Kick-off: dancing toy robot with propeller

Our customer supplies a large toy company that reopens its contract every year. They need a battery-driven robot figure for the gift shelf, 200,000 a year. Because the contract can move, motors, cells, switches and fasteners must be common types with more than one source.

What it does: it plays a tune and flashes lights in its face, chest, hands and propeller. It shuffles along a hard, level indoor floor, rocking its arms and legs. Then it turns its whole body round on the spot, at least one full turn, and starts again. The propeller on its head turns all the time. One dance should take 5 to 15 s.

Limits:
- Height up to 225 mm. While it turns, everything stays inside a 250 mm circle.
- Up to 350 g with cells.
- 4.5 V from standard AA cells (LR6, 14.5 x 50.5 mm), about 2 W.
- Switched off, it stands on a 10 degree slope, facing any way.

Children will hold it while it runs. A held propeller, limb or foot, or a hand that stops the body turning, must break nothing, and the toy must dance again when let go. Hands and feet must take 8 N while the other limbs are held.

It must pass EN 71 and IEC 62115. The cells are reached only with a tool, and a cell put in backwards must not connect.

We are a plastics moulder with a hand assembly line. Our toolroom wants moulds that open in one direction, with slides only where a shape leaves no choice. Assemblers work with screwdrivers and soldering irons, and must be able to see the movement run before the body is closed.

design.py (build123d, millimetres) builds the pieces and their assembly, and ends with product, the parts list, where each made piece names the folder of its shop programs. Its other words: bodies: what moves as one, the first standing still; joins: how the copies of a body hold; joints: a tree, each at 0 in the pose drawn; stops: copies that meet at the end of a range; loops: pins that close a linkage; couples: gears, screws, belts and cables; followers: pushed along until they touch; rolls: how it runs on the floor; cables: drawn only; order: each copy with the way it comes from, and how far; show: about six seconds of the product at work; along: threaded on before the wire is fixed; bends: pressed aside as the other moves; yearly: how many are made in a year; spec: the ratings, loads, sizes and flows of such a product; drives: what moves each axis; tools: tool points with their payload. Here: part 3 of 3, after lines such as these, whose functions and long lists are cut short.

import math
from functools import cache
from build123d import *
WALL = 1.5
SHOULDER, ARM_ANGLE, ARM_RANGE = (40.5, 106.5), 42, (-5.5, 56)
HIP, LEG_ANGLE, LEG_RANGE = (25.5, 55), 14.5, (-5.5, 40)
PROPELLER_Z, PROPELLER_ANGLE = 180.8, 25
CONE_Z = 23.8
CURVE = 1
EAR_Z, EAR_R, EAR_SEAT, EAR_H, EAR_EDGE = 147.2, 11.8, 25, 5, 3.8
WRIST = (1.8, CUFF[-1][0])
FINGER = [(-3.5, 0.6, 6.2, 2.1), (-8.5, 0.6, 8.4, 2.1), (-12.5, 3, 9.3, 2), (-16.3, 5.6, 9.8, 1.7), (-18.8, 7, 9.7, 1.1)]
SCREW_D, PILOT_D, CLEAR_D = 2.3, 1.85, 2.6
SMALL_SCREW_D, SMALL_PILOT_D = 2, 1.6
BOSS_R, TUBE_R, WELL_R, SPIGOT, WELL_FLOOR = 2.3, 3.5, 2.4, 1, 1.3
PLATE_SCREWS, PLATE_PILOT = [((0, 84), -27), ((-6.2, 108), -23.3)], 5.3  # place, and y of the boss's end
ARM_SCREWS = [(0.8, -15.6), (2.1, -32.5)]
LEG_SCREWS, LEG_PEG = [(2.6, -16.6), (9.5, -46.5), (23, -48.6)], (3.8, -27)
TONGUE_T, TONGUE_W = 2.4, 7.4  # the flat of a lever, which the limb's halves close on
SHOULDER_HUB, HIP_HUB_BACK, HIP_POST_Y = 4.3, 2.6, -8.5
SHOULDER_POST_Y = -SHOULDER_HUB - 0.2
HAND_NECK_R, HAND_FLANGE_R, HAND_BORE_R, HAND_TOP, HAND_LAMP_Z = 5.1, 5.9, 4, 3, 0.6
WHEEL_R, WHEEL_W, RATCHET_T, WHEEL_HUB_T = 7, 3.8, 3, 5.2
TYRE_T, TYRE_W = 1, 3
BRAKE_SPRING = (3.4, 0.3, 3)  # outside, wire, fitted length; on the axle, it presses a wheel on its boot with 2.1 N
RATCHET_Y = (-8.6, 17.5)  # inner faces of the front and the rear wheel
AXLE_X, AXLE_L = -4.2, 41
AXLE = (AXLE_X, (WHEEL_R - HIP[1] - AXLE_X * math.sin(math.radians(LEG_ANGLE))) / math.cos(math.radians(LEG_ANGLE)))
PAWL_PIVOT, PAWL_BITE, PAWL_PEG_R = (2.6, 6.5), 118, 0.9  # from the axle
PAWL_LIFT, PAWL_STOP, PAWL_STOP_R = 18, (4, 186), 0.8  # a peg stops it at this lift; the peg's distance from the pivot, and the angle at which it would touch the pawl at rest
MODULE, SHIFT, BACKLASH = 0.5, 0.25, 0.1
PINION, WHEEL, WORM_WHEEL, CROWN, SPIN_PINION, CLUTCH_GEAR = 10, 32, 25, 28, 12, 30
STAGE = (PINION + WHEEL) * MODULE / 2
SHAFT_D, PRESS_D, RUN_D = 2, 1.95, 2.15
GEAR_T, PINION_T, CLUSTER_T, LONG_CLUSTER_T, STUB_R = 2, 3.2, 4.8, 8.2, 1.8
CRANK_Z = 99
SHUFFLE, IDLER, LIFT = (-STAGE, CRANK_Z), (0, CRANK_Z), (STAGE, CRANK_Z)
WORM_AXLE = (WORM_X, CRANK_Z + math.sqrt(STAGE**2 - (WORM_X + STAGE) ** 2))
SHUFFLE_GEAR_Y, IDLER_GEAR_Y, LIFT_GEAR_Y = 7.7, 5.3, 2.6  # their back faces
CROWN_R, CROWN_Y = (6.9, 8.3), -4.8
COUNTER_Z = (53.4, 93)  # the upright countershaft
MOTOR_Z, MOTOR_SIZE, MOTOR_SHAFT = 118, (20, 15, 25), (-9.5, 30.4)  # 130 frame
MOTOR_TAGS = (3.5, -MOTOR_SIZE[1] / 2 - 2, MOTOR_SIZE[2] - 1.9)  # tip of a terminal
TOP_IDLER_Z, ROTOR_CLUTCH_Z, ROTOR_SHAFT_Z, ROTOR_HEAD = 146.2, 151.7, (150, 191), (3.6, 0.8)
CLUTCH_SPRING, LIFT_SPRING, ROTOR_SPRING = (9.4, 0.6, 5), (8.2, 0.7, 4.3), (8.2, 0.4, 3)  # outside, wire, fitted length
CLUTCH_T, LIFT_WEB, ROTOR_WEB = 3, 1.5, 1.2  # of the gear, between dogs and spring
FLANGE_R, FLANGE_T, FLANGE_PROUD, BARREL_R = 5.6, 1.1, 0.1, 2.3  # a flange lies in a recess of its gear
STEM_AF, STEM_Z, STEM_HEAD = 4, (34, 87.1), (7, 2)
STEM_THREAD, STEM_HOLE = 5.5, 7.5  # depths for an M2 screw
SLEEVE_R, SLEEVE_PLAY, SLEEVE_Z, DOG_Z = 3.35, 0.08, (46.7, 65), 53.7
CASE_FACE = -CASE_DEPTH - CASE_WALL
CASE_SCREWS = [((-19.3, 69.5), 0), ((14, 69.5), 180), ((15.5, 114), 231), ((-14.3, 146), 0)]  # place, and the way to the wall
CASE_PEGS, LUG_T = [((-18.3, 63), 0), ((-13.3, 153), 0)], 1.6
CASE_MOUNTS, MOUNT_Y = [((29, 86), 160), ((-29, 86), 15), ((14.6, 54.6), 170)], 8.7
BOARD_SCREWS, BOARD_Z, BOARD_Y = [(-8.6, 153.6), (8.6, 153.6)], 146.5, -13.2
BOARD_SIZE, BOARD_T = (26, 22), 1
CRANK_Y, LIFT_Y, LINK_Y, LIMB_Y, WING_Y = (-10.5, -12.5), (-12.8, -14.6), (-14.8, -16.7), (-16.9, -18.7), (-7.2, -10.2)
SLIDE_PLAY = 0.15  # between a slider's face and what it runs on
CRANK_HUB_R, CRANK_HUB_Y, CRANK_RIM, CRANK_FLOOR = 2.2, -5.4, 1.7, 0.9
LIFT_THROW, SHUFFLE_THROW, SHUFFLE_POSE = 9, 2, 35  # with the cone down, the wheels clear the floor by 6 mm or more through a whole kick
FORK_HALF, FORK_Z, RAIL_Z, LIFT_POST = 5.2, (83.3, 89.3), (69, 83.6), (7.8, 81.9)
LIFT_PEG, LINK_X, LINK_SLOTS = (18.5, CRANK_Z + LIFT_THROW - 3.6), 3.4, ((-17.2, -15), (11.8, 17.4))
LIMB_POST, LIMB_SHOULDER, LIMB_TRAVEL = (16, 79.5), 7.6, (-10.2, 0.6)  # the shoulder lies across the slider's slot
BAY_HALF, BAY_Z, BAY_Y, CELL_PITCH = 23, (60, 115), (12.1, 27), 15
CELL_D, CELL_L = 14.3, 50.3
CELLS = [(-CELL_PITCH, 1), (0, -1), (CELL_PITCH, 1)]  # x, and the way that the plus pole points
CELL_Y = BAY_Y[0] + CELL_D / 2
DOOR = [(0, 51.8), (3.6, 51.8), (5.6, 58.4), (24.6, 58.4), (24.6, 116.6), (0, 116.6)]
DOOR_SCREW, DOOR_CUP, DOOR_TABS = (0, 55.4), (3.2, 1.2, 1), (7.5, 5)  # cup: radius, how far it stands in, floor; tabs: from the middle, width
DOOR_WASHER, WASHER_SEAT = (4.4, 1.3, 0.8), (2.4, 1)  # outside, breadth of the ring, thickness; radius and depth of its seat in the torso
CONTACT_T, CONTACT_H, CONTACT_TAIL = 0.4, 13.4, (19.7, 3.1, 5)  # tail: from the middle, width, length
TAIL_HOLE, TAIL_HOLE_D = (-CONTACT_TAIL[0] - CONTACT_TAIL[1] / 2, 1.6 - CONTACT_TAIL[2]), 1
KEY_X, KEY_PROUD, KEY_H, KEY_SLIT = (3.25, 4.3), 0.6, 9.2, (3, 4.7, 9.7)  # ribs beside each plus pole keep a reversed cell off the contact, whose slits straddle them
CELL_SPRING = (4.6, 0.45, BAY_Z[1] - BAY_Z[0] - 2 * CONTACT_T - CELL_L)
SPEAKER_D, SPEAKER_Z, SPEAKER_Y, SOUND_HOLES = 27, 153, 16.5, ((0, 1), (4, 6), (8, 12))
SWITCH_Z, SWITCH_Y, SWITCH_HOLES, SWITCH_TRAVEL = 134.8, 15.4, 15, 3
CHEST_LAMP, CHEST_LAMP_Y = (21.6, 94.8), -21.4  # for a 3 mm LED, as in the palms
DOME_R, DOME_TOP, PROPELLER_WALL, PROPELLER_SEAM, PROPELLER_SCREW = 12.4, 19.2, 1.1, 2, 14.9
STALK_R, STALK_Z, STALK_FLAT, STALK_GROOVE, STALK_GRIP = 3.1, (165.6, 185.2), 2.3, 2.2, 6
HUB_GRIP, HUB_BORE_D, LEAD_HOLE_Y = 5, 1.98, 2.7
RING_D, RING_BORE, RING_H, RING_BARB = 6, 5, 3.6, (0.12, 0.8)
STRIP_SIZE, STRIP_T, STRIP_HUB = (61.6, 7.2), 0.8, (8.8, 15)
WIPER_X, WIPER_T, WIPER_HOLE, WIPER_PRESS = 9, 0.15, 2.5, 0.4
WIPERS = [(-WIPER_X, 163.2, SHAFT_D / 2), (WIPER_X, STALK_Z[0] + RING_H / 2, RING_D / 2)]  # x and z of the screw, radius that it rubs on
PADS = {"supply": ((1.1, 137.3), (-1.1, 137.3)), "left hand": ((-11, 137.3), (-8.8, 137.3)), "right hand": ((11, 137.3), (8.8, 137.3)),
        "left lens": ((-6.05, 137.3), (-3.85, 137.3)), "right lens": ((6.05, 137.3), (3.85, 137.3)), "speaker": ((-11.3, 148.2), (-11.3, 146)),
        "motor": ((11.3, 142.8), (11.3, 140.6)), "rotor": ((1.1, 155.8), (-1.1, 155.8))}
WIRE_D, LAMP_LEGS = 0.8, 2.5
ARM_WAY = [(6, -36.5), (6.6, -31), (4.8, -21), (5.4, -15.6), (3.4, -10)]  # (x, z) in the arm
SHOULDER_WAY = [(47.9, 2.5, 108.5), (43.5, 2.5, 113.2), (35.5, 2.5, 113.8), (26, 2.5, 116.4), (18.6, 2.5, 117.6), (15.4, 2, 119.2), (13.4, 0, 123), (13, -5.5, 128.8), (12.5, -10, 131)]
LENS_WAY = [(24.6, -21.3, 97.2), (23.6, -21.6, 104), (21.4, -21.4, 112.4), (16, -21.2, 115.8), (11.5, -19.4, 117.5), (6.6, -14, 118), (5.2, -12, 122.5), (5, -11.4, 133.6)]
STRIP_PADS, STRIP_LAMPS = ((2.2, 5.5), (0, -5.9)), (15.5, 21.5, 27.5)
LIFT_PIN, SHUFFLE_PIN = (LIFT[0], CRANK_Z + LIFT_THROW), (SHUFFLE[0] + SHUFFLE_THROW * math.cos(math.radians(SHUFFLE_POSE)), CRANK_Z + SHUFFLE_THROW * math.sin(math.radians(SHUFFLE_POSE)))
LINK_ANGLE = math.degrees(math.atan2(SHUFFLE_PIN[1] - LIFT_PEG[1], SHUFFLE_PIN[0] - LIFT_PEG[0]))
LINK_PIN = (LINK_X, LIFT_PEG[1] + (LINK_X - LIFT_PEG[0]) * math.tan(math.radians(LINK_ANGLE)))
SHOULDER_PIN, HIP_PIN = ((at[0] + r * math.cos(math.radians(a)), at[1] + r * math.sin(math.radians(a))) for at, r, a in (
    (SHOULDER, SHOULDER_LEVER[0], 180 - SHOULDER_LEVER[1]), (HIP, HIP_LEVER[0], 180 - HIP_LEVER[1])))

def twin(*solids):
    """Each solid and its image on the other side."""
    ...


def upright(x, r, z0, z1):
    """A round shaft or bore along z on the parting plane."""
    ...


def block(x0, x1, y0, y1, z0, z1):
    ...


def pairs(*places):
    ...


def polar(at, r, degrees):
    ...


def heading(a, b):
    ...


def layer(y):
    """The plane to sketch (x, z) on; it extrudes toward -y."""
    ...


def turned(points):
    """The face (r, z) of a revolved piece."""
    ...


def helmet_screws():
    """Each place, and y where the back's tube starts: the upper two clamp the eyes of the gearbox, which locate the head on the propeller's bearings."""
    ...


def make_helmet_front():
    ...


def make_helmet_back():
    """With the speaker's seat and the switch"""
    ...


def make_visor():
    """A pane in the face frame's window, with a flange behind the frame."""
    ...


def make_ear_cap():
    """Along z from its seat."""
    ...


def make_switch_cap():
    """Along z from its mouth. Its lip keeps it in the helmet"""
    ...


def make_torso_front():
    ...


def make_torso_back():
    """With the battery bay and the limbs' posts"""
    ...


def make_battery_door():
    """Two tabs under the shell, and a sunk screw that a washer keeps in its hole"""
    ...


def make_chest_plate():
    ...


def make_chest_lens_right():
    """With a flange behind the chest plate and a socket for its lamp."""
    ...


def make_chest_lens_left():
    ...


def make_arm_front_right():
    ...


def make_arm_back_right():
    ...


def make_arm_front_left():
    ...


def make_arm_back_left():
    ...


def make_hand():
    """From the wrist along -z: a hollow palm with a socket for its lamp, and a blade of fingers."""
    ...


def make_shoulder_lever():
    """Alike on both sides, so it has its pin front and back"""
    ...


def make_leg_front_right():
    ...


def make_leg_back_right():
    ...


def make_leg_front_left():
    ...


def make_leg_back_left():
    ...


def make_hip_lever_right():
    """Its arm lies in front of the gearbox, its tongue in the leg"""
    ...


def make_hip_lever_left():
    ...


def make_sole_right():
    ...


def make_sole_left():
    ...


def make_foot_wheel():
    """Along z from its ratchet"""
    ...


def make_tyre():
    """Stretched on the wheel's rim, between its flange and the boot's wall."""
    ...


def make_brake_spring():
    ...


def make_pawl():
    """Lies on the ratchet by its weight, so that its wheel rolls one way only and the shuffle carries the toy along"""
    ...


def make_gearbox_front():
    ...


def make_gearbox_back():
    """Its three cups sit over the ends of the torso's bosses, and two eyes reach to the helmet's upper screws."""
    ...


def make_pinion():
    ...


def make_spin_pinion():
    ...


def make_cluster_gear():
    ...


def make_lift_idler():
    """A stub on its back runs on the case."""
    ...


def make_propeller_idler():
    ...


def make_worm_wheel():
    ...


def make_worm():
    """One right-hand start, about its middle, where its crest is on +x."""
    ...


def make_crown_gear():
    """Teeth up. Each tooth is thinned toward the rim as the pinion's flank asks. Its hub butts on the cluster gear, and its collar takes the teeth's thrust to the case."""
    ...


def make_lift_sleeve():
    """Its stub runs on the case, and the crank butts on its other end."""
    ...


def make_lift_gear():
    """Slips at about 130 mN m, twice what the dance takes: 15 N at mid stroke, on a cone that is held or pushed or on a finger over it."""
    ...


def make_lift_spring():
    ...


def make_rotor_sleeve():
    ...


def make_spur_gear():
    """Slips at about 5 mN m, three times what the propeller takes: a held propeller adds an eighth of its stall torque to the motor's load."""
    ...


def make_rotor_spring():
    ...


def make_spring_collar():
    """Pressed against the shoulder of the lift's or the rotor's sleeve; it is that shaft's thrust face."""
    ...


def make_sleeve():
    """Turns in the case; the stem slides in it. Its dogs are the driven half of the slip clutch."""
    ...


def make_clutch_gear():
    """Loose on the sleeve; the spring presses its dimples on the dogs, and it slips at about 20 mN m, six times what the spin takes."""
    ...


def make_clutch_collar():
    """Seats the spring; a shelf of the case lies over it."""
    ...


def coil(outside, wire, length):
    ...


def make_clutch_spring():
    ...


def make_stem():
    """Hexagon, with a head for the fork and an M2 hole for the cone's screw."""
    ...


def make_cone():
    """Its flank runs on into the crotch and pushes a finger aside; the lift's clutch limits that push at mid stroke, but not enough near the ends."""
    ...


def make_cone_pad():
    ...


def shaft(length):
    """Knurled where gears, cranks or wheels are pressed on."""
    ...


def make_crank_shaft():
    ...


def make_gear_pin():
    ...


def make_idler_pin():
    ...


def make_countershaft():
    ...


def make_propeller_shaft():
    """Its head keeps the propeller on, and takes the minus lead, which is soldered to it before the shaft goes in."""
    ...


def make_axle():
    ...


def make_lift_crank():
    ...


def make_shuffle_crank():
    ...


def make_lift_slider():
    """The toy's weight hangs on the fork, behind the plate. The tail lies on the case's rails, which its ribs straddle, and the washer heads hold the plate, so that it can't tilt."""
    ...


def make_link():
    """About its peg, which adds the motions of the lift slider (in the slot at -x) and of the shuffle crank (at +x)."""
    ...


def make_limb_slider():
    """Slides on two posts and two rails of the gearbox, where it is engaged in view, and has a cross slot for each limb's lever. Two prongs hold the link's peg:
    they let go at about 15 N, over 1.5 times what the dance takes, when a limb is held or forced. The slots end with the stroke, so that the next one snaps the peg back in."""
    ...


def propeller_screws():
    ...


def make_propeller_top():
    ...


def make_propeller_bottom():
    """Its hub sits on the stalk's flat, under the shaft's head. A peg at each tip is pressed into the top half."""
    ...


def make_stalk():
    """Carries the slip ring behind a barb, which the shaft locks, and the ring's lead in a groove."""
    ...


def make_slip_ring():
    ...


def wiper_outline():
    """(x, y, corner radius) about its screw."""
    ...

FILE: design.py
def contact_outline(double):
    """(x, y, corner radius), y up from the bay's floor. The single one has a tail through the floor."""
    inner, outer, (near, far, deep) = CELL_PITCH / 2, BAY_HALF - 0.15, KEY_SLIT

    def slit(x0, x1):
        return [(x0, 0, 0.3), (x0, deep, 0.5), (x1, deep, 0.5), (x1, 0, 0.3)]

    if double:
        slits = [corner for x in (0, CELL_PITCH) for corner in slit(x - far, x - near) + slit(x + near, x + far)]
        return [(0.6 - inner, 0, 0.5), *slits, (outer, 0, 0.5), (outer, CONTACT_H, 1.5), (0.6 - inner, CONTACT_H, 1.5)]
    x0, x1, end = -CONTACT_TAIL[0] - CONTACT_TAIL[1], -CONTACT_TAIL[0], -CONTACT_TAIL[2]
    slits = slit(x1, -CELL_PITCH - near)[1:] + slit(near - CELL_PITCH, far - CELL_PITCH)
    return [(x0, end, 1), (x1, end, 1), *slits, (-inner - 0.6, 0, 0.5), (-inner - 0.6, CONTACT_H, 1.5), (x0, CONTACT_H, 1.5)]


def stamping(corners, thickness, holes=()):
    with BuildPart() as piece:
        with BuildSketch() as blank:
            Polygon(*[c[:2] for c in corners], align=None)
            for x, y, r in corners:
                fillet(blank.vertices().sort_by_distance((x, y, 0))[0], r)
            for at, d in holes:
                with Locations(at):
                    Circle(d / 2, mode=Mode.SUBTRACT)
        extrude(amount=thickness)
    return piece.part


def make_wiper():
    return stamping(wiper_outline(), WIPER_T, [((0, 0), WIPER_HOLE)])


def make_double_contact():
    return stamping(contact_outline(True), CONTACT_T)


def make_single_contact():
    return stamping(contact_outline(False), CONTACT_T, [(TAIL_HOLE, TAIL_HOLE_D)])


def make_cell_spring():
    return coil(*CELL_SPRING)


def make_main_board():
    with BuildPart() as board:
        with BuildSketch():
            RectangleRounded(*BOARD_SIZE, 1)
            with Locations(*[(x, z - BOARD_Z) for x, z in BOARD_SCREWS]):
                Circle(CLEAR_D / 2, mode=Mode.SUBTRACT)
        extrude(amount=BOARD_T)
    return board.part


def make_lamp_strip():
    with BuildPart() as board:
        with BuildSketch() as plan:
            RectangleRounded(*STRIP_SIZE, 2)
            Circle(STRIP_HUB[1] / 2)
            fillet([v for v in plan.vertices() if 1 < abs(v.X) < STRIP_HUB[1] / 2], 1)
            Circle(STRIP_HUB[0] / 2, mode=Mode.SUBTRACT)
        extrude(amount=STRIP_T)
    return board.part


# ---------------------------------------------------------------- Bought parts


def make_screw(d, length, flange=0.0):
    """A pan-head tapping screw with a cross recess; the shank points to -z."""
    r, h = 0.95 * d, (0.65 if flange else 0.83) * d
    brim = [(flange / 2, 0), (flange / 2, 0.5), (r, 0.5)] if flange else [(r, 0)]
    with BuildPart() as screw:
        revolve(turned([(0, -length), (0.1 * d, -length), (d / 2, 0.8 * d - length), (d / 2, 0), *brim, (r, 0.55 * h), (0.88 * r, 0.83 * h, CURVE), (0.66 * r, h), (0, h)]), Axis.Z)
        with BuildSketch(Plane.XY.offset(h)):
            Rectangle(d, 0.22 * d)
            Rectangle(0.22 * d, d)
        extrude(amount=-0.5 * h, mode=Mode.SUBTRACT)
    return screw.part


def make_cone_screw():
    with BuildPart() as screw:
        revolve(turned([(0, -6), (1, -6), (1, 0), (2, 0), (2, 0.9), (1.8, 1.35, CURVE), (1.3, 1.6), (0, 1.6)]), Axis.Z)
    return screw.part


def make_door_screw():
    return make_screw(SMALL_SCREW_D, 6)


def make_door_washer():
    """The door screw's thread bites into it, so that the screw stays in the door."""
    return coil(*DOOR_WASHER)


def make_cell():
    r = CELL_D / 2
    with BuildPart() as cell:
        revolve(turned([(0, 0), (r - 0.4, 0), (r, 0.5), (r, CELL_L - 1.7), (r - 0.4, CELL_L - 1.2), (2.55, CELL_L - 1.2), (2.55, CELL_L), (0, CELL_L)]), Axis.Z)
    return cell.part


def make_lamp():
    with BuildPart() as lamp:
        revolve(turned([(0, 0), (1.9, 0), (1.9, 1), (1.5, 1), (1.5, 3.66), (1.06, 4.72, CURVE), (0, 5.16)]), Axis.Z)
        with Locations(*[(way * LAMP_LEGS / 2, 0, -2) for way in (1, -1)]):
            Box(0.5, 0.5, 4)
    return lamp.part


def make_motor():
    """Along z from its front face; the terminals stand out at the end cap."""
    width, depth, length = MOTOR_SIZE
    with BuildPart() as motor:
        with BuildSketch():
            Circle(width / 2)
            Rectangle(width, depth, mode=Mode.INTERSECT)
        extrude(amount=length)
        add([upright(0, 3, -1.6, 0), upright(0, 5, length, length + 2)])
        x, y, z = MOTOR_TAGS
        add(twin(block(x - 1, x + 1, y, -depth / 2, z - 0.2, z + 0.2)))
        Hole(SHAFT_D / 2 + 0.03)
    return motor.part


def make_motor_shaft():
    return shaft(MOTOR_SHAFT[1] - MOTOR_SHAFT[0])


def make_speaker():
    """Along z from its rim to its magnet."""
    r = SPEAKER_D / 2
    with BuildPart() as speaker:
        revolve(turned([(0, 0.5), (4, 1), (r - 1.5, 0.4), (r - 1.5, 0), (r, 0), (r, 2.2), (6.5, 2.6), (6.5, 4.7), (0, 4.7)]), Axis.Z)
        add([block(-11.5, -9.5, y - 0.8, y + 0.8, 2, 2.9) for y in (-2, 2)])  # terminals
    return speaker.part


def make_switch():
    """Along z from its flange toward the body; the pins are bent to -y."""
    with BuildPart() as switch:
        with BuildSketch():
            Rectangle(SWITCH_HOLES + 4.4, 5.6)
            with GridLocations(SWITCH_HOLES, 1, 2, 1):
                Circle(SMALL_SCREW_D / 2 + 0.1, mode=Mode.SUBTRACT)
        extrude(amount=0.5)
        add(block(-5.3, 5.3, -2.8, 2.8, 0.5, 5))
        add([block(x - 0.5, x + 0.5, -5, -2.8, 3.9, 4.3) for x in (-3, 0, 3)])
        add([block(-1.52 - SWITCH_TRAVEL / 2, 1.52 + SWITCH_TRAVEL / 2, -1.55, 1.55, 0, 0.8), block(-2.52 - SWITCH_TRAVEL / 2, 2.52 + SWITCH_TRAVEL / 2, -2.05, 2.05, 0.8, 2.5)], mode=Mode.SUBTRACT)
    return switch.part


def make_switch_knob():
    with BuildPart() as knob:
        add([block(-1.5, 1.5, -1.5, 1.5, -4, 0.83), block(-2.5, 2.5, -2, 2, 0.83, 2.47)])
    return knob.part


# ---------------------------------------------------------------- Places


def facing(at, y, angle=0.0):
    """Puts a piece's z toward the viewer, at (x, z) and y."""
    return layer(y).location * Location((*at, 0), angle)


def backward(at, y, angle=0.0):
    return facing(at, y, angle) * Rot(180, 0, 0)


def standing(x, z, angle=0.0):
    return Location((x, 0, z), angle)


def in_mesh(angle, way, driver, follower):
    """How the follower is turned, if the driver is turned by angle and the follower lies the given way from it."""
    return way + 180 + 180 / follower + (way - angle) * driver / follower


ARM_RIGHT, ARM_LEFT = (Location((way * SHOULDER[0], 0, SHOULDER[1]), (0, -way * ARM_ANGLE, 0)) for way in (1, -1))
LEG_RIGHT, LEG_LEFT = (Location((way * HIP[0], 0, HIP[1]), (0, -way * LEG_ANGLE, 0)) for way in (1, -1))
ARMS = (ARM_RIGHT, ARM_LEFT * Rot(0, 0, 180))  # for pieces that both sides share
HANDS = [arm * Pos(WRIST[0], 0, WRIST[1]) for arm in ARMS]
AXLES = pairs(((LEG_RIGHT * Pos(AXLE[0], 0, AXLE[1])).position.X, WHEEL_R))
FEET = [(at, way * LEG_ANGLE) for at, way in zip(AXLES, (1, -1))]
WHEEL_PLACES = [place for at, angle in FEET for place in (facing(at, RATCHET_Y[0]), backward(at, RATCHET_Y[1], angle + 180 - PAWL_BITE))]
PAWLS = [facing(at, RATCHET_Y[1] + 0.1, angle) * Rot(0, 180, 0) * Pos(*PAWL_PIVOT) for at, angle in FEET]  # on the rear wheels; both let the toy roll toward +x
ROTOR = Location((0, 0, PROPELLER_Z), PROPELLER_ANGLE)
BAY_ENDS = [Plane((0, BAY_Y[0], z), x_dir=(way, 0, 0), z_dir=(0, 0, way)).location * Pos(0, 0, -CONTACT_T) for z, way in zip(BAY_Z[::-1], (1, -1))]
SHUFFLE_TURN = in_mesh(0, heading(WORM_AXLE, SHUFFLE), PINION, WHEEL)
IDLER_TURN = in_mesh(SHUFFLE_TURN, 0, PINION, WHEEL)
TOP_IDLER_TURN = in_mesh(0, 0, PINION, WHEEL)
LIFT_CLUTCH = facing(LIFT, LIFT_GEAR_Y + FLANGE_PROUD, in_mesh(IDLER_TURN, 0, PINION, WHEEL))
ROTOR_CLUTCH = standing(0, ROTOR_CLUTCH_Z, in_mesh(TOP_IDLER_TURN, 180, PINION, WHEEL))
SWITCH_OFF = (-SWITCH_TRAVEL / 2, SWITCH_Z)
HEAD_Y = SPIGOT + WELL_FLOOR  # a screw's head, from the start of its tube

if __name__ == "__main__":
    long_screw, short_screw, flange_screw = make_screw(SCREW_D, 8), make_screw(SCREW_D, 6), make_screw(SCREW_D, 5, 7)
    small_screw = make_screw(SMALL_SCREW_D, 5)
    ear, hand, lamp, lever, wheel, pawl, axle = make_ear_cap(), make_hand(), make_lamp(), make_shoulder_lever(), make_foot_wheel(), make_pawl(), make_axle()
    tyre, brake_spring = make_tyre(), make_brake_spring()
    pinion, crank_shaft, gear_pin, collar = make_pinion(), make_crank_shaft(), make_gear_pin(), make_spring_collar()
    cell, cell_spring, single, double, wiper = make_cell(), make_cell_spring(), make_single_contact(), make_double_contact(), make_wiper()
    bay_middle = sum(BAY_Z) / 2
    spring_seat = (BAY_Z[1] - BAY_Z[0]) / 2 - CONTACT_T
    assembly = Compound(children=[
        Location() * make_torso_back(),  # Torso back-1
        Location() * make_torso_front(),  # Torso front-1
        Location() * make_chest_plate(),  # Chest plate-1
        Location() * make_chest_lens_right(),  # Chest lens right-1
        Location() * make_chest_lens_left(),  # Chest lens left-1
        Location() * make_battery_door(),  # Battery door-1
        Location() * make_helmet_back(),  # Helmet back-1
        Location() * make_helmet_front(),  # Helmet front-1
        Location() * make_visor(),  # Visor-1
        *[Location((way * (EAR_SEAT + 0.05), 0, EAR_Z), (0, way * 90, 0)) * ear for way in (1, -1)],  # Ear cap
        ARM_RIGHT * make_arm_front_right(),  # Arm front right-1
        ARM_RIGHT * make_arm_back_right(),  # Arm back right-1
        ARM_LEFT * make_arm_front_left(),  # Arm front left-1
        ARM_LEFT * make_arm_back_left(),  # Arm back left-1
        *[arm * lever for arm in ARMS],  # Shoulder lever
        *[place * hand for place in HANDS],  # Hand
        *[place * Location((0, 0, HAND_LAMP_Z), (180, 0, 0)) * lamp for place in HANDS],  # Palm lamp
        *[facing(at, CHEST_LAMP_Y) * lamp for at in pairs(CHEST_LAMP)],  # Chest lamp
        LEG_RIGHT * make_leg_front_right(),  # Leg front right-1
        LEG_RIGHT * make_leg_back_right(),  # Leg back right-1
        LEG_LEFT * make_leg_front_left(),  # Leg front left-1
        LEG_LEFT * make_leg_back_left(),  # Leg back left-1
        LEG_RIGHT * make_hip_lever_right(),  # Hip lever right-1
        LEG_LEFT * make_hip_lever_left(),  # Hip lever left-1
        LEG_RIGHT * make_sole_right(),  # Sole right-1
        LEG_LEFT * make_sole_left(),  # Sole left-1
        *[facing(at, (sum(RATCHET_Y) + AXLE_L) / 2) * axle for at in AXLES],  # Axle
        *[place * wheel for place in WHEEL_PLACES],  # Foot wheel
        *[place * Pos(0, 0, RATCHET_T + WHEEL_W - TYRE_W) * tyre for place in WHEEL_PLACES],  # Tyre
        *[place * Pos(0, 0, -BRAKE_SPRING[2]) * brake_spring for place in WHEEL_PLACES],  # Brake spring
        *[place * pawl for place in PAWLS],  # Pawl
        Location() * make_gearbox_back(),  # Gearbox back-1
        Location() * make_gearbox_front(),  # Gearbox front-1
        standing(0, MOTOR_Z) * make_motor(),  # Motor-1
        standing(0, MOTOR_Z + MOTOR_SHAFT[0]) * make_motor_shaft(),  # Motor shaft-1
        standing(0, WORM_AXLE[1] + math.pi * MODULE) * make_worm(),  # Worm-1
        standing(0, MOTOR_Z + MOTOR_SHAFT[1] - PINION_T) * pinion,  # Pinion-1
        standing(-STAGE, COUNTER_Z[1] - PINION_T, -90) * pinion,  # Pinion-2
        facing(WORM_AXLE, SHUFFLE_GEAR_Y) * make_worm_wheel(),  # Worm wheel-1
        facing(SHUFFLE, SHUFFLE_GEAR_Y, SHUFFLE_TURN) * make_cluster_gear(),  # Cluster gear-1
        facing(IDLER, SHUFFLE_GEAR_Y, IDLER_TURN) * make_lift_idler(),  # Lift idler-1
        LIFT_CLUTCH * make_lift_sleeve(),  # Lift sleeve-1
        LIFT_CLUTCH * Pos(0, 0, FLANGE_PROUD) * make_lift_gear(),  # Lift gear-1
        LIFT_CLUTCH * Pos(0, 0, FLANGE_T + LIFT_WEB) * make_lift_spring(),  # Lift spring-1
        LIFT_CLUTCH * Pos(0, 0, FLANGE_T + LIFT_WEB + LIFT_SPRING[2]) * collar,  # Spring collar-1
        ROTOR_CLUTCH * make_rotor_sleeve(),  # Rotor sleeve-1
        ROTOR_CLUTCH * Pos(0, 0, FLANGE_PROUD) * make_spur_gear(),  # Spur gear-1
        ROTOR_CLUTCH * Pos(0, 0, FLANGE_T + ROTOR_WEB) * make_rotor_spring(),  # Rotor spring-1
        ROTOR_CLUTCH * Pos(0, 0, FLANGE_T + ROTOR_WEB + ROTOR_SPRING[2]) * collar,  # Spring collar-2
        *[facing(at, -CASE_FACE) * gear_pin for at in (WORM_AXLE, IDLER)],  # Gear pin
        *[facing(at, -CASE_FACE) * crank_shaft for at in (SHUFFLE, LIFT)],  # Crank shaft
        backward(SHUFFLE, CROWN_Y, 180 / CROWN) * make_crown_gear(),  # Crown gear-1
        standing(-STAGE, COUNTER_Z[0]) * make_countershaft(),  # Countershaft-1
        standing(-STAGE, COUNTER_Z[0], in_mesh(0, 180, CLUTCH_GEAR, SPIN_PINION)) * make_spin_pinion(),  # Spin pinion-1
        Location() * make_sleeve(),  # Sleeve-1
        standing(0, DOG_Z) * make_clutch_gear(),  # Clutch gear-1
        standing(0, DOG_Z + CLUTCH_T) * make_clutch_spring(),  # Clutch spring-1
        standing(0, DOG_Z + CLUTCH_T + CLUTCH_SPRING[2]) * make_clutch_collar(),  # Clutch collar-1
        standing(0, STEM_Z[0]) * make_stem(),  # Stem-1
        standing(0, CONE_Z) * make_cone(),  # Cone-1
        standing(0, CONE_Z) * make_cone_pad(),  # Cone pad-1
        Location((0, 0, STEM_Z[0] - 1.6), (180, 0, 0)) * make_cone_screw(),  # Cone screw-1
        facing(SHUFFLE, CRANK_HUB_Y, SHUFFLE_POSE) * make_shuffle_crank(),  # Shuffle crank-1
        facing(LIFT, CRANK_HUB_Y, 90) * make_lift_crank(),  # Lift crank-1
        Location() * make_lift_slider(),  # Lift slider-1
        facing(LINK_PIN, LINK_Y[0], LINK_ANGLE) * make_link(),  # Link-1
        Location() * make_limb_slider(),  # Limb slider-1

        standing(STAGE, TOP_IDLER_Z, TOP_IDLER_TURN) * make_propeller_idler(),  # Propeller idler-1
        standing(STAGE, TOP_IDLER_Z - 2) * make_idler_pin(),  # Idler pin-1
        standing(0, ROTOR_SHAFT_Z[0]) * make_propeller_shaft(),  # Propeller shaft-1
        standing(0, STALK_Z[0], PROPELLER_ANGLE) * make_stalk(),  # Stalk-1
        standing(0, STALK_Z[0]) * make_slip_ring(),  # Slip ring-1
        ROTOR * make_propeller_bottom(),  # Propeller bottom-1
        ROTOR * make_propeller_top(),  # Propeller top-1
        ROTOR * Pos(0, 0, PROPELLER_WALL) * make_lamp_strip(),  # Lamp strip-1
        *[facing((x, z), WIPER_PRESS - r, 180 * (x > 0)) * wiper for x, z, r in WIPERS],  # Wiper
        facing((0, BOARD_Z), BOARD_Y) * make_main_board(),  # Main board-1
        facing((0, SPEAKER_Z), SPEAKER_Y) * make_speaker(),  # Speaker-1
        facing((0, SWITCH_Z), SWITCH_Y) * make_switch(),  # Switch-1
        facing(SWITCH_OFF, SWITCH_Y) * make_switch_knob(),  # Switch knob-1
        backward(SWITCH_OFF, SWITCH_Y + 0.2) * make_switch_cap(),  # Switch cap-1
        *[end * single for end in BAY_ENDS],  # Single contact
        *[end * double for end in BAY_ENDS],  # Double contact
        *[Location((x, CELL_Y, bay_middle - way * spring_seat), (90 - 90 * way, 0, 0)) * cell_spring for x, way in CELLS],  # Cell spring
        *[Location((x, CELL_Y, bay_middle + way * (spring_seat - CELL_L)), (90 - 90 * way, 0, 0)) * cell for x, way in CELLS],  # Cell
        *[backward(at, start + HEAD_Y) * long_screw for at, start in helmet_screws()],  # Screw
        *[backward(at, HIP_POST_Y + HEAD_Y) * long_screw for at in pairs(HIP)],  # Screw
        *[arm * backward((way * x, z), TONGUE_T / 2 + HEAD_Y) * long_screw for arm, way in ((ARM_RIGHT, 1), (ARM_LEFT, -1)) for x, z in ARM_SCREWS],  # Screw
        *[leg * backward((way * x, z), TONGUE_T / 2 + HEAD_Y) * long_screw for leg, way in ((LEG_RIGHT, 1), (LEG_LEFT, -1)) for x, z in LEG_SCREWS],  # Screw
        *[facing(at, -LUG_T) * long_screw for at, _ in CASE_SCREWS],  # Screw
        *[facing(at, MOUNT_Y - WALL) * long_screw for at, _ in CASE_MOUNTS],  # Screw
        *[backward(at, SHOULDER_POST_Y + HEAD_Y) * short_screw for at in pairs(SHOULDER)],  # Short screw
        *[backward(at, y + WELL_FLOOR) * short_screw for at, y in PLATE_SCREWS],  # Short screw
        *[facing(at, BOARD_Y - BOARD_T) * short_screw for at in BOARD_SCREWS],  # Short screw
        *[facing((x, z), WIPER_PRESS - r - WIPER_T) * short_screw for x, z, r in WIPERS],  # Short screw
        backward(DOOR_SCREW, BAY_Y[1] - DOOR_CUP[1] + DOOR_CUP[2]) * make_door_screw(),  # Door screw-1
        backward(DOOR_SCREW, BAY_Y[1] - DOOR_CUP[1] - WASHER_SEAT[1]) * make_door_washer(),  # Door washer-1
        *[facing(at, LIFT_Y[1] - SLIDE_PLAY) * flange_screw for at in pairs(LIFT_POST)],  # Flange screw
        *[facing(at, LIMB_Y[1] - SLIDE_PLAY) * flange_screw for at in pairs(LIMB_POST)],  # Flange screw
        *[facing(at, SWITCH_Y - 0.5) * small_screw for at in pairs((SWITCH_HOLES / 2, SWITCH_Z))],  # Small screw
        *[ROTOR * Location((*at, PROPELLER_SEAM / 2), (180, 0, 0)) * small_screw for at in propeller_screws()],  # Small screw
    ])


# ---------------------------------------------------------------- The product

GOLD, SILVER, BLACK, MILKY, SMOKED, NATURAL = "#c9a24a paint", "#b9bcbd paint", "#1d1d24 plastic", "#e4e3ec plastic", "#171522 plastic", "#f1eee2 plastic"
MADE = [
    ("ABS", GOLD, "Torso front, Torso back, Battery door, Arm front right, Arm back right, Arm front left, Arm back left, Leg front right, Leg back right, Leg front left, Leg back left"),
    ("ABS", SILVER, "Helmet front, Helmet back, Ear cap, Chest plate"),
    ("ABS", BLACK, "Gearbox front, Gearbox back, Sole right, Sole left, Cone, Switch cap"),
    ("PC", SMOKED, "Visor, Chest lens right, Chest lens left"),
    ("PP", MILKY, "Hand, Propeller top, Propeller bottom, Door washer"),
    ("acetal (POM)", NATURAL, "Worm, Worm wheel, Pinion, Spin pinion, Cluster gear, Lift idler, Lift gear, Spur gear, Crown gear, Propeller idler, Sleeve, Clutch gear, Clutch collar, Lift sleeve, Rotor sleeve, Spring collar, Lift slider, Link, Pawl"),
    ("acetal (POM)", BLACK, "Shuffle crank, Lift crank, Limb slider, Shoulder lever, Hip lever right, Hip lever left, Foot wheel"),
    ("acetal (POM)", "#8d8a96 plastic", "Stalk"),
    ("TPE", "#23262f rubber", "Cone pad, Tyre"),
    ("cold-heading steel C10C", "nickel", "Stem, Crank shaft, Gear pin, Idler pin, Countershaft, Propeller shaft, Axle"),
    ("steel DC01", "nickel", "Single contact, Double contact"),
    ("spring steel", "steel", "Clutch spring, Lift spring, Rotor spring, Brake spring"),
    ("spring steel", "nickel", "Cell spring"),
    ("phosphor bronze", "bronze", "Wiper"),
    ("brass C260", "brass", "Slip ring"),
    ("FR4", "green", "Main board, Lamp strip"),
]
pieces = {name: {"folder": name.lower().replace(" ", "_"), "material": material, "finish": finish} for material, finish, names in MADE for name in names.split(", ")}
pieces["Wiper"]["flexible"] = True  # it stands bent by WIPER_PRESS, and is drawn flat, into what it rubs on
pieces["Stem"]["threads"] = [{"male": False, "d": 2, "pitch": 0.4, "from": [0, 0, 0], "to": [0, 0, STEM_THREAD]}]
MOTOR, SWITCH = "DC motor 130 frame, double shaft with knurled ends, 4.5 V 1.5 W", "slide switch 1P2T with ears at 15 mm, silver contacts, 1.5 A 12 V DC"
pieces |= {
    "Motor": {"bought": MOTOR, "finish": "zinc steel", "material": "steel", "grams": 16.5},
    "Motor shaft": {"bought": MOTOR, "finish": "steel", "material": "steel", "grams": 1},
    "Switch": {"bought": SWITCH, "finish": "zinc steel", "material": "steel", "grams": 0.7},
    "Switch knob": {"bought": SWITCH, "finish": BLACK, "material": "PA6", "grams": 0.1},
    "Speaker": {"bought": "speaker 27 mm, 32 ohm 0.25 W", "finish": "zinc steel", "material": "steel", "grams": 4},
    "Cell": {"bought": "CELL AA", "grams": 23},  # alkaline
    "Palm lamp": {"bought": "LED 3", "finish": "clear"},
    "Chest lamp": {"bought": "LED 3", "finish": "clear"},
    "Screw": {"bought": "TAPPING 2.3x8"},
    "Short screw": {"bought": "TAPPING 2.3x6"},
    "Small screw": {"bought": "TAPPING 2x5"},
    "Cone screw": {"bought": "ISO7045 M2x6"},  # with a locking patch; the hexagon carries the torque
    "Door screw": {"bought": "pan-head tapping screw 2x6", "finish": "nickel", "material": "steel", "grams": 0.2,
                   "threads": [{"male": True, "d": SMALL_SCREW_D, "pitch": -1, "from": [0, 0, 0], "to": [0, 0, -6]}]},
    "Flange screw": {"bought": "washer-head tapping screw PWA 2.3x5", "finish": "nickel", "material": "steel", "grams": 0.4,
                     "threads": [{"male": True, "d": SCREW_D, "pitch": -1, "from": [0, 0, 0], "to": [0, 0, -5]}]},
}

UP, DOWN, AHEAD, BEHIND, RIGHT = [0, 0, 1], [0, 0, -1], [0, -1, 0], [0, 1, 0], [1, 0, 0]
SIDES = [("right", 1, 1), ("left", 2, -1)]  # as seen from the front: name, number of the copy, sign of x


def copies(name, first, last):
    return [f"{name}-{k}" for k in range(first, last + 1)]


def spot(at, y=0.0, way=1):
    return [way * at[0], y, at[1]]


def hinge(name, at, axis, on="frame", **more):
    return {"name": name, "type": "hinge", "on": on, "moves": name, "at": at, "axis": axis, **more}


def slide(name, at, axis, travel, on="frame", **more):
    return {"name": name, "type": "slide", "on": on, "moves": name, "at": at, "axis": axis, "range": list(travel), **more}


def slot(pin, slotted, at, along=(1, 0, 0)):
    return {"type": "slot", "between": [slotted, pin], "at": at, "axis": BEHIND, "along": list(along)}


def stage(follows, drive, ratio, wheel, pinion):
    return {"follows": follows, "drive": drive, "ratio": ratio, "between": [wheel, pinion]}


def put(names, way=None, travel=30, **more):
    step = {"put": names if isinstance(names, list) else [names]}
    return step | {"from": list(way), "travel": travel, **more} if way else step


def group(name, *steps):
    return {"group": name, "steps": list(steps)}


def limb_steps(side, k, way):
    """An arm and a leg, each stacked in its front half and closed round what it holds."""
    wrist = HANDS[k - 1].z_axis.direction
    return [
        group(f"{side} hand", put(f"Hand-{k}"), put(f"Palm lamp-{k}", wrist, 12)),
        group(f"{side} arm", put(f"Arm front {side}-1"), put([f"Shoulder lever-{k}", f"@{side} hand"], BEHIND), put(f"Arm back {side}-1", BEHIND), put(copies("Screw", 5 + 2 * k, 6 + 2 * k), BEHIND)),
        group(f"{side} front wheel", put(f"Foot wheel-{2 * k - 1}"), put(f"Tyre-{2 * k - 1}", AHEAD)),
        group(f"{side} rear wheel", put(f"Foot wheel-{2 * k}"), put(f"Tyre-{2 * k}", BEHIND)),
        group(f"{side} leg", put(f"Leg front {side}-1"), put([f"Hip lever {side}-1", f"Axle-{k}"], BEHIND, 45), put(f"@{side} front wheel", BEHIND, 45), put(f"Brake spring-{2 * k - 1}", BEHIND, 45), put(f"Sole {side}-1", BEHIND, 45),
              put([f"Pawl-{k}", f"Brake spring-{2 * k}"], BEHIND), put(f"@{side} rear wheel", BEHIND), put(f"Leg back {side}-1", BEHIND), put(copies("Screw", 8 + 3 * k, 10 + 3 * k), BEHIND)),
    ]


def rolled_in(name, x, pitch_x, angle, aside):
    """A shaft at x whose wheel rolls into mesh about the pitch point as it is laid in its half bearings."""
    return put(name) | {"turn": {"at": [pitch_x, 0, 0], "axis": UP, "angle": math.copysign(angle, pitch_x - x)}, "path": [[math.copysign(aside, x - pitch_x), -0.3, 0], [0, -50, 0]]}


# The first hub on each pin is pressed flush with its end, or in a nest that sets how far the pin stands out; the further ones butt on it.
order = [
    group("motor", put(["Motor-1", "Motor shaft-1"]), put("Worm-1", DOWN), put("Pinion-1", UP)),
    group("worm wheel", put("Worm wheel-1"), put("Gear pin-1", AHEAD)),
    group("idler", put("Lift idler-1"), put("Gear pin-2", AHEAD)),
    group("shuffle shaft", put("Crank shaft-1"), put("Cluster gear-1", BEHIND)),
    group("lift shaft", put("Lift sleeve-1"), put("Lift gear-1", AHEAD), put("Lift spring-1", AHEAD), put("Spring collar-1", AHEAD), put("Crank shaft-2", AHEAD)),
    group("countershaft", put("Countershaft-1"), put("Pinion-2", UP), put("Spin pinion-1", DOWN)),
    group("propeller idler", put("Propeller idler-1"), put("Idler pin-1", UP)),
    group("cone", put("Cone-1"), put("Cone pad-1", DOWN)),
    group("spindle", put("Sleeve-1"), put("Clutch gear-1", UP), put("Clutch spring-1", UP), put("Clutch collar-1", UP), put("Stem-1", UP, 60), put("@cone", DOWN), put("Cone screw-1", DOWN)),
    group("rotor clutch", put("Rotor sleeve-1"), put("Spur gear-1", UP), put("Rotor spring-1", UP), put("Spring collar-2", UP)),
    group("propeller", put("Stalk-1"), put("Slip ring-1", DOWN), put("Propeller bottom-1", UP), put("Lamp strip-1", UP), put("Propeller shaft-1", UP, 50), put("@rotor clutch", DOWN),
          put("Propeller top-1", UP), put(copies("Small screw", 3, 4), DOWN, 12)),
    group("gearbox", put("Gearbox back-1"), put("@shuffle shaft", AHEAD), put("@idler", AHEAD), put(["@lift shaft", "@worm wheel"], AHEAD), put(["@countershaft", "@motor"], AHEAD, 40),
          rolled_in("@spindle", 0, -CLUTCH_GEAR * MODULE / 2, 17, 1), rolled_in("@propeller idler", STAGE, PINION * MODULE / 2, 18, 1), rolled_in("@propeller", 0, WHEEL * MODULE / 2, 18, 1),
          put(["Crown gear-1", *copies("Wiper", 1, 2)], AHEAD), put(copies("Short screw", 7, 8), AHEAD), put("Gearbox front-1", AHEAD), put(copies("Screw", 17, 20), AHEAD),
          put(["Shuffle crank-1", "Lift crank-1"], AHEAD), put("Lift slider-1", AHEAD), put(copies("Flange screw", 1, 2), AHEAD), put("Main board-1", AHEAD), put(copies("Short screw", 5, 6), AHEAD)),
    *[step for side in SIDES for step in limb_steps(*side)],
    group("helmet back", put("Helmet back-1"), put(["Speaker-1", "Switch cap-1"], AHEAD), put(["Switch-1", "Switch knob-1"], AHEAD), put(copies("Small screw", 1, 2), AHEAD)),
    group("helmet front", put("Helmet front-1"), put("Visor-1", BEHIND)),
    group("chest plate", put("Chest plate-1"), put(["Chest lens right-1", "Chest lens left-1"], BEHIND), put(copies("Chest lamp", 1, 2), BEHIND)),
    group("torso front", put("Torso front-1"), put("@chest plate", AHEAD, 45), put(copies("Short screw", 3, 4), BEHIND)),
    group("upper contact", put("Double contact-1"), put("Cell spring-2", DOWN)),
    group("lower contact", put("Double contact-2"), put("Cell spring-1", UP)),
    group("minus contact", put("Single contact-2"), put("Cell spring-3", UP)),
    put("Torso back-1"),
    put(["Single contact-1", "@upper contact", "@lower contact", "@minus contact"], BEHIND),
    put("@helmet back", AHEAD, 45),
    put("@gearbox", AHEAD, 60),
    put(copies("Screw", 21, 23), AHEAD),
    put([f"@{side} {limb}" for side, _, _ in SIDES for limb in ("arm", "leg")], AHEAD, 40),
    put("Link-1", AHEAD),
    put("Limb slider-1", AHEAD),
    put(copies("Flange screw", 3, 4), AHEAD),  # the whole movement can now be run in view
    put("@torso front", AHEAD, 45),
    put([*copies("Screw", 5, 6), *copies("Short screw", 1, 2)], BEHIND, 40),
    put(copies("Ear cap", 1, 2), AHEAD),  # the leads come up through the open neck, and are soldered to the board at this step
    put("@helmet front", AHEAD, 40),
    put(copies("Screw", 1, 4), BEHIND, 35),
    put([*copies("Cell", 1, 3), "Door washer-1"], BEHIND),
    put("Battery door-1") | {"turn": {"at": [0, BAY_Y[1], DOOR[-1][1]], "axis": RIGHT, "angle": 6}, "path": [[0, 0.25, -2.4], [0, 20, 0]]},
    put("Door screw-1", BEHIND),
]


def lead(finish, *points, d=WIRE_D):
    """A wire through points (x, y, z) on the frame, or (body, point) on another body."""
    bodies, places = zip(*[p if len(p) == 2 else ("frame", p) for p in points])
    places = [Vector(p) for p in places]
    legs = [(b - a).normalized() for a, b in zip(places, places[1:])]
    ways = [(a + b).normalized() for a, b in zip(legs[:1] + legs, legs + legs[-1:])]
    return {"d": d, "finish": f"{finish} plastic", "through": [[name, list(p), list(way)] for name, p, way in zip(bodies, places, ways)]}


def pad(name, pole):
    return spot(PADS[name][pole], BOARD_Y)


def palm_lead(side, arm, way, pole):
    """Beside the lever's tongue, over its hub and up the neck."""
    apart = (0.45, -0.45)[pole]
    leg, (x, z) = WRIST[0] + (LAMP_LEGS / 2, -LAMP_LEGS / 2)[pole], WRIST
    inside = [(leg, 0, z + HAND_LAMP_Z + 4), (leg + 0.8, 0.8, z + 8), *[(x, 2.5 + apart, z) for x, z in ARM_WAY]]
    return lead(("red", "black")[pole], *[(f"{side} shoulder", (arm * Pos(way * x, y, z)).position) for x, y, z in inside],
                *[(way * x, y + apart, z) for x, y, z in SHOULDER_WAY], (way * (10.4 + 1.5 * apart), -11.4, 133.6), pad(f"{side} hand", pole))


def lens_lead(side, way, pole):
    """In front of the limb slider and up the neck."""
    apart = (0.5, -0.5)[pole]
    leg = (way * (CHEST_LAMP[0] + LAMP_LEGS * apart), CHEST_LAMP_Y + 1.2, CHEST_LAMP[1] - 0.25)
    turn = (way * (CHEST_LAMP[0] + 3.2 + 1.4 * apart), CHEST_LAMP_Y + 0.8, CHEST_LAMP[1] - 1.2 + apart)
    return lead(("yellow", "black")[pole], leg, turn, *[(way * (x + 1.4 * apart), y, z) for x, y, z in LENS_WAY], pad(f"{side} lens", pole))


def rotor_lead(finish, *points):
    return lead(finish, *[("propeller", (ROTOR * Pos(p)).position) for p in points], d=0.5)


# One rail: 4.5 V from three AA cells, 0.4 A on average and 1.1 A as the motor starts, on 28 AWG wire. Each output has a clutch or detent, so that holding it doesn't stall the motor.
# The slide switch, rated 1.5 A, breaks the plus lead and is the only stop. The motor has no brake, encoder or sensor.
# Main board: Q3 blocks reversed cells; U1 plays the tune on the speaker, flashes the palm, lens and visor lamps, and runs the motor through Q1.
# Resettable fuses: F1 (holds 0.75 A) guards the rail against a short; F2 (holds 0.5 A, trips by 1 A) feeds the motor, which runs on 0.35 A and draws 1.1 A if it is jammed.
# The propeller's lamps, LEDs that flash by themselves, hang on the rail by two wipers: plus on the slip ring, minus on the shaft.
# All leads are soldered. Dots of hot glue, which relieve them and keep them off the sliders, are left out
TAIL = (-TAIL_HOLE[0], BAY_Y[0] + TAIL_HOLE[1])
SWITCH_PIN = (SWITCH_Y - 4.1, SWITCH_Z - 5)
MOTOR_TERMINAL = (MOTOR_TAGS[1], MOTOR_Z + MOTOR_TAGS[2])
STRIP_TOP = PROPELLER_WALL + STRIP_T
cables = [
    lead("red", (-TAIL[0], TAIL[1], BAY_Z[1]), (-17, 10.6, 117.2), (-10, 11.8, 117.8), (-4, 12.4, 121), (-0.6, 12.4, 126), (0, *SWITCH_PIN)),
    lead("red", (3, *SWITCH_PIN), (6, 12.4, 127.6), (11, 11.7, 127.6), (13, 7.5, 128), (13, -7.5, 128.6), (11, -11.5, 129.2), (5, -13.2, 130.5), (1.6, -11.6, 134), pad("supply", 0)),
    lead("black", (*TAIL, BAY_Z[0] + CONTACT_T), (22.5, 7.5, 70), (23, 6.5, 90), (23, 6.5, 107), (20, 6, 115.6), (15.4, 5.6, 118.4), (14, 4.6, 123), (14.4, -2, 126), (13.6, -8, 126.8), (10.5, -11.8, 127.6),
         (3, -13.4, 129.4), (-0.6, -11.6, 133.8), pad("supply", 1)),
    lead("red", (MOTOR_TAGS[0], *MOTOR_TERMINAL), (6.5, -11.3, 141.8), pad("motor", 0)),
    lead("blue", (-MOTOR_TAGS[0], *MOTOR_TERMINAL), (-0.5, -11.4, 140.4), (7, -11.6, 140), pad("motor", 1)),
    *[lead("white", (-10.5, SPEAKER_Y - 2.9, SPEAKER_Z + 2 * way), (-14.4, 10.6, 151.5 + way), (-17, 4, 150.4 + way / 2), (-17, -5, 149.6 + way / 2), (-14.6, -10.2, 148.2 + way), pad("speaker", pole))
      for pole, way in enumerate((1, -1))],
    *[palm_lead(side, arm, way, pole) for (side, _, way), arm in zip(SIDES, (ARM_RIGHT, ARM_LEFT)) for pole in (0, 1)],
    *[lens_lead(side, way, pole) for side, _, way in SIDES for pole in (0, 1)],
    *[lead(finish, (x + way * 2.3, WIPER_PRESS - r - WIPER_T, z - 2.1), (way * 10, -6.4, 159.6 + r + 0.4), (way * 4.5, -11, 160), pad("rotor", pole))
      for pole, (finish, way, (x, z, r)) in enumerate((("red", 1, WIPERS[1]), ("black", -1, WIPERS[0])))],
    rotor_lead("red", (0, 2.7, STALK_Z[0] + RING_H - PROPELLER_Z), (0, 2.65, -2), (0, 2.62, 2), (0, LEAD_HOLE_Y, 5.2), (0.3, 3.1, 6.9), (1.2, 4.4, 7.5), (2.1, 5.4, 5.4), (*STRIP_PADS[0], STRIP_TOP)),
    rotor_lead("black", (0, 0, ROTOR_SHAFT_Z[1] - PROPELLER_Z), (0, -2.6, 12.4), (0, -5.6, 9), (*STRIP_PADS[1], STRIP_TOP)),
]

WHEELS = [(f"{side} {end} wheel", 2 * k - (way < 0), side, spot(AXLES[k - 1], y + way * WHEEL_HUB_T / 2))
          for side, k, _ in SIDES for end, way, y in zip(("front", "rear"), (-1, 1), RATCHET_Y)]
DANCE = 360 * WORM_WHEEL * (WHEEL / PINION) ** 3  # degrees of the motor for one turn of the lift crank
product = {
    "name": "Dancing robot with propeller",
    "yearly": 200000,
    "pieces": pieces,
    "bodies": {
        "frame": ["Torso back-1"],
        "motor": ["Motor shaft-1", "Worm-1", "Pinion-1"],
        "worm wheel": ["Worm wheel-1", "Gear pin-1"],
        "shuffle crank": ["Crank shaft-1", "Cluster gear-1", "Crown gear-1", "Shuffle crank-1"],
        "idler": ["Lift idler-1", "Gear pin-2"],
        "lift crank": ["Crank shaft-2", "Lift sleeve-1", "Lift gear-1", "Lift spring-1", "Spring collar-1", "Lift crank-1"],  # the gear slips on the sleeve under overload
        "countershaft": ["Countershaft-1", "Pinion-2", "Spin pinion-1"],
        "body spin": ["Sleeve-1", "Clutch gear-1", "Clutch spring-1", "Clutch collar-1"],  # the gear slips on the sleeve under overload
        "cone lift": ["Stem-1", "Cone-1", "Cone pad-1", "Cone screw-1"],
        "propeller idler": ["Propeller idler-1", "Idler pin-1"],
        "propeller": ["Propeller shaft-1", "Rotor sleeve-1", "Spur gear-1", "Rotor spring-1", "Spring collar-2",  # the gear slips on the sleeve under overload
                      "Stalk-1", "Slip ring-1", "Propeller bottom-1", "Propeller top-1", "Lamp strip-1", *copies("Small screw", 3, 4)],
        "lift slider": ["Lift slider-1"],
        "link": ["Link-1"],
        "limb slider": ["Limb slider-1"],
        "switch": ["Switch knob-1", "Switch cap-1"],
        **{f"{side} shoulder": [f"Arm back {side}-1", f"Arm front {side}-1", f"Shoulder lever-{k}", f"Hand-{k}", f"Palm lamp-{k}", *copies("Screw", 5 + 2 * k, 6 + 2 * k)] for side, k, _ in SIDES},
        **{f"{side} hip": [f"Leg back {side}-1", f"Leg front {side}-1", f"Hip lever {side}-1", f"Sole {side}-1", f"Axle-{k}", *copies("Brake spring", 2 * k - 1, 2 * k), *copies("Screw", 8 + 3 * k, 10 + 3 * k)] for side, k, _ in SIDES},
        **{name: [f"Foot wheel-{n}", f"Tyre-{n}"] for name, n, _, _ in WHEELS},
        **{f"{side} pawl": [f"Pawl-{k}"] for side, k, _ in SIDES},
    },
    "joins": [
        *[[hub, shaft, "press"] for shaft, hubs in {
            "Motor shaft-1": ["Worm-1", "Pinion-1"], "Gear pin-1": ["Worm wheel-1"], "Gear pin-2": ["Lift idler-1"], "Idler pin-1": ["Propeller idler-1"],
            "Crank shaft-1": ["Cluster gear-1", "Crown gear-1", "Shuffle crank-1"], "Crank shaft-2": ["Lift sleeve-1", "Lift crank-1"], "Countershaft-1": ["Pinion-2", "Spin pinion-1"],
            "Propeller shaft-1": ["Rotor sleeve-1", "Stalk-1", "Propeller bottom-1"], "Stalk-1": ["Slip ring-1"], "Sleeve-1": ["Clutch collar-1"], "Cone pad-1": ["Cone-1"],
            "Lift sleeve-1": ["Spring collar-1"], "Rotor sleeve-1": ["Spring collar-2"], "Propeller bottom-1": ["Propeller top-1"], "Palm lamp-1": ["Hand-1"], "Palm lamp-2": ["Hand-2"], "Door screw-1": ["Door washer-1"]}.items() for hub in hubs],
        *[[f"Tyre-{n}", f"Foot wheel-{n}", "press"] for n in range(1, 5)],
        ["Visor-1", "Helmet front-1", "glue"], ["Speaker-1", "Helmet back-1", "glue"],
        *[[f"Chest lens {side}-1", other, "glue"] for side, k, _ in SIDES for other in ("Chest plate-1", f"Chest lamp-{k}")],
        *[[contact, "Torso back-1", "glue"] for contact in copies("Double contact", 1, 2)],  # the single ones are held by their soldered tails
        ["Cell spring-1", "Double contact-2", "solder"], ["Cell spring-2", "Double contact-1", "solder"], ["Cell spring-3", "Single contact-2", "solder"],
    ],
    "joints": [
        hinge("motor", [0, 0, MOTOR_Z], UP),
        *[hinge(name, spot(at), AHEAD) for name, at in (("worm wheel", WORM_AXLE), ("shuffle crank", SHUFFLE), ("idler", IDLER), ("lift crank", LIFT))],
        hinge("countershaft", [-STAGE, 0, DOG_Z], UP),
        hinge("body spin", [0, 0, DOG_Z], UP),  # on the floor it is the cone that stands and the body that turns
        slide("cone lift", [0, 0, DOG_Z], DOWN, (0, 2 * LIFT_THROW), on="body spin"),
        hinge("propeller idler", [STAGE, 0, TOP_IDLER_Z], UP),
        hinge("propeller", [0, 0, ROTOR_CLUTCH_Z], UP),
        slide("lift slider", [0, LIFT_Y[0], FORK_Z[0]], DOWN, (0, 2 * LIFT_THROW)),
        slide("limb slider", [0, LIMB_Y[0], CRANK_Z], UP, LIMB_TRAVEL),
        hinge("link", spot(LINK_PIN, LINK_Y[1]), AHEAD, on="limb slider"),  # under overload the peg leaves its seat between the prongs
        *[hinge(f"{side} shoulder", spot(SHOULDER, 0, way), [0, -way, 0], range=list(ARM_RANGE)) for side, _, way in SIDES],
        *[hinge(f"{side} hip", spot(HIP, 0, way), [0, -way, 0], range=list(LEG_RANGE)) for side, _, way in SIDES],
        *[hinge(name, at, BEHIND, on=f"{side} hip") for name, _, side, at in WHEELS],
        *[hinge(f"{side} pawl", list(PAWLS[k - 1].position), BEHIND, on=f"{side} hip", range=[-PAWL_LIFT, 2]) for side, k, _ in SIDES],
        slide("switch", spot(SWITCH_OFF, SWITCH_Y), [1, 0, 0], (0, SWITCH_TRAVEL), holds_by=["Switch knob-1", "Switch-1"]),
    ],
    "stops": [
        *[{"joint": "switch", "at": at, "between": ["Switch knob-1", "Switch-1"]} for at in (0, SWITCH_TRAVEL)],
        *[{"joint": f"{side} pawl", "at": -PAWL_LIFT, "between": [f"Pawl-{k}", f"Sole {side}-1"]} for side, k, _ in SIDES],
    ],
    "couples": [
        stage("worm wheel", "motor", -1 / WORM_WHEEL, "Worm wheel-1", "Worm-1"),
        stage("shuffle crank", "worm wheel", -PINION / WHEEL, "Cluster gear-1", "Worm wheel-1"),
        stage("idler", "shuffle crank", -PINION / WHEEL, "Lift idler-1", "Cluster gear-1"),
        stage("lift crank", "idler", -PINION / WHEEL, "Lift gear-1", "Lift idler-1"),
        stage("countershaft", "shuffle crank", CROWN / PINION, "Pinion-2", "Crown gear-1"),
        stage("body spin", "countershaft", -SPIN_PINION / CLUTCH_GEAR, "Clutch gear-1", "Spin pinion-1"),
        stage("propeller idler", "motor", -PINION / WHEEL, "Propeller idler-1", "Pinion-1"),
        stage("propeller", "propeller idler", -PINION / WHEEL, "Spur gear-1", "Propeller idler-1"),
    ],
    "loops": [
        slot("lift crank", "lift slider", spot(LIFT_PIN, sum(LIFT_Y) / 2)),
        slot("cone lift", "lift slider", [0, 0, STEM_Z[1] - STEM_HEAD[1] / 2], BEHIND) | {"axis": UP},  # the stem's head turns in a T-slot of the fork
        *[slot(name, "link", spot(at, sum(LINK_Y) / 2), spot(polar((0, 0), 1, LINK_ANGLE))) for name, at in (("shuffle crank", SHUFFLE_PIN), ("lift slider", LIFT_PEG))],
        *[slot(f"{side} shoulder", "limb slider", spot(SHOULDER_PIN, sum(WING_Y) / 2, way)) for side, _, way in SIDES],
        *[slot(f"{side} hip", "limb slider", spot(HIP_PIN, sum(LIMB_Y) / 2, way)) for side, _, way in SIDES],
    ],
    "followers": [{"joint": f"{side} pawl", "between": [f"Pawl-{k}", f"Foot wheel-{2 * k}"], "toward": 1} for side, k, _ in SIDES],
    "bends": [["Wiper-1", "Propeller shaft-1"], ["Wiper-2", "Slip ring-1"]],
    "drives": [{"joint": "motor", "by": ["Motor-1", "Motor shaft-1"], "rated": 0.001, "peak": 0.004, "speed": 42000}],
    "tools": [{"on": f"Hand-{k}", "at": list((HANDS[k - 1] * Pos(FINGER[-1][2], 0, FINGER[-1][0])).position), "payload_kg": 0} for _, k, _ in SIDES],
    "cables": cables,
    "order": order,
    "rolls": {"along": RIGHT, "wheels": [[name, f"Tyre-{n}"] for name, n, _, _ in WHEELS]},
    "show": [
        {"move": {"switch": SWITCH_TRAVEL}, "seconds": 0.3},
        {"light": True, "seconds": 0.2},
        {"move": {"motor": 0.15 * DANCE, "roll": 25}, "seconds": 1.1, "steady": True},
        {"move": {"motor": 0.85 * DANCE}, "seconds": 5, "steady": True},
        {"move": {"motor": DANCE, "roll": 50}, "seconds": 1.1, "steady": True},
    ],
    "spec": {"size": [190, None, 200], "grams": 300, "volts": 4.5, "watts": 2},
}
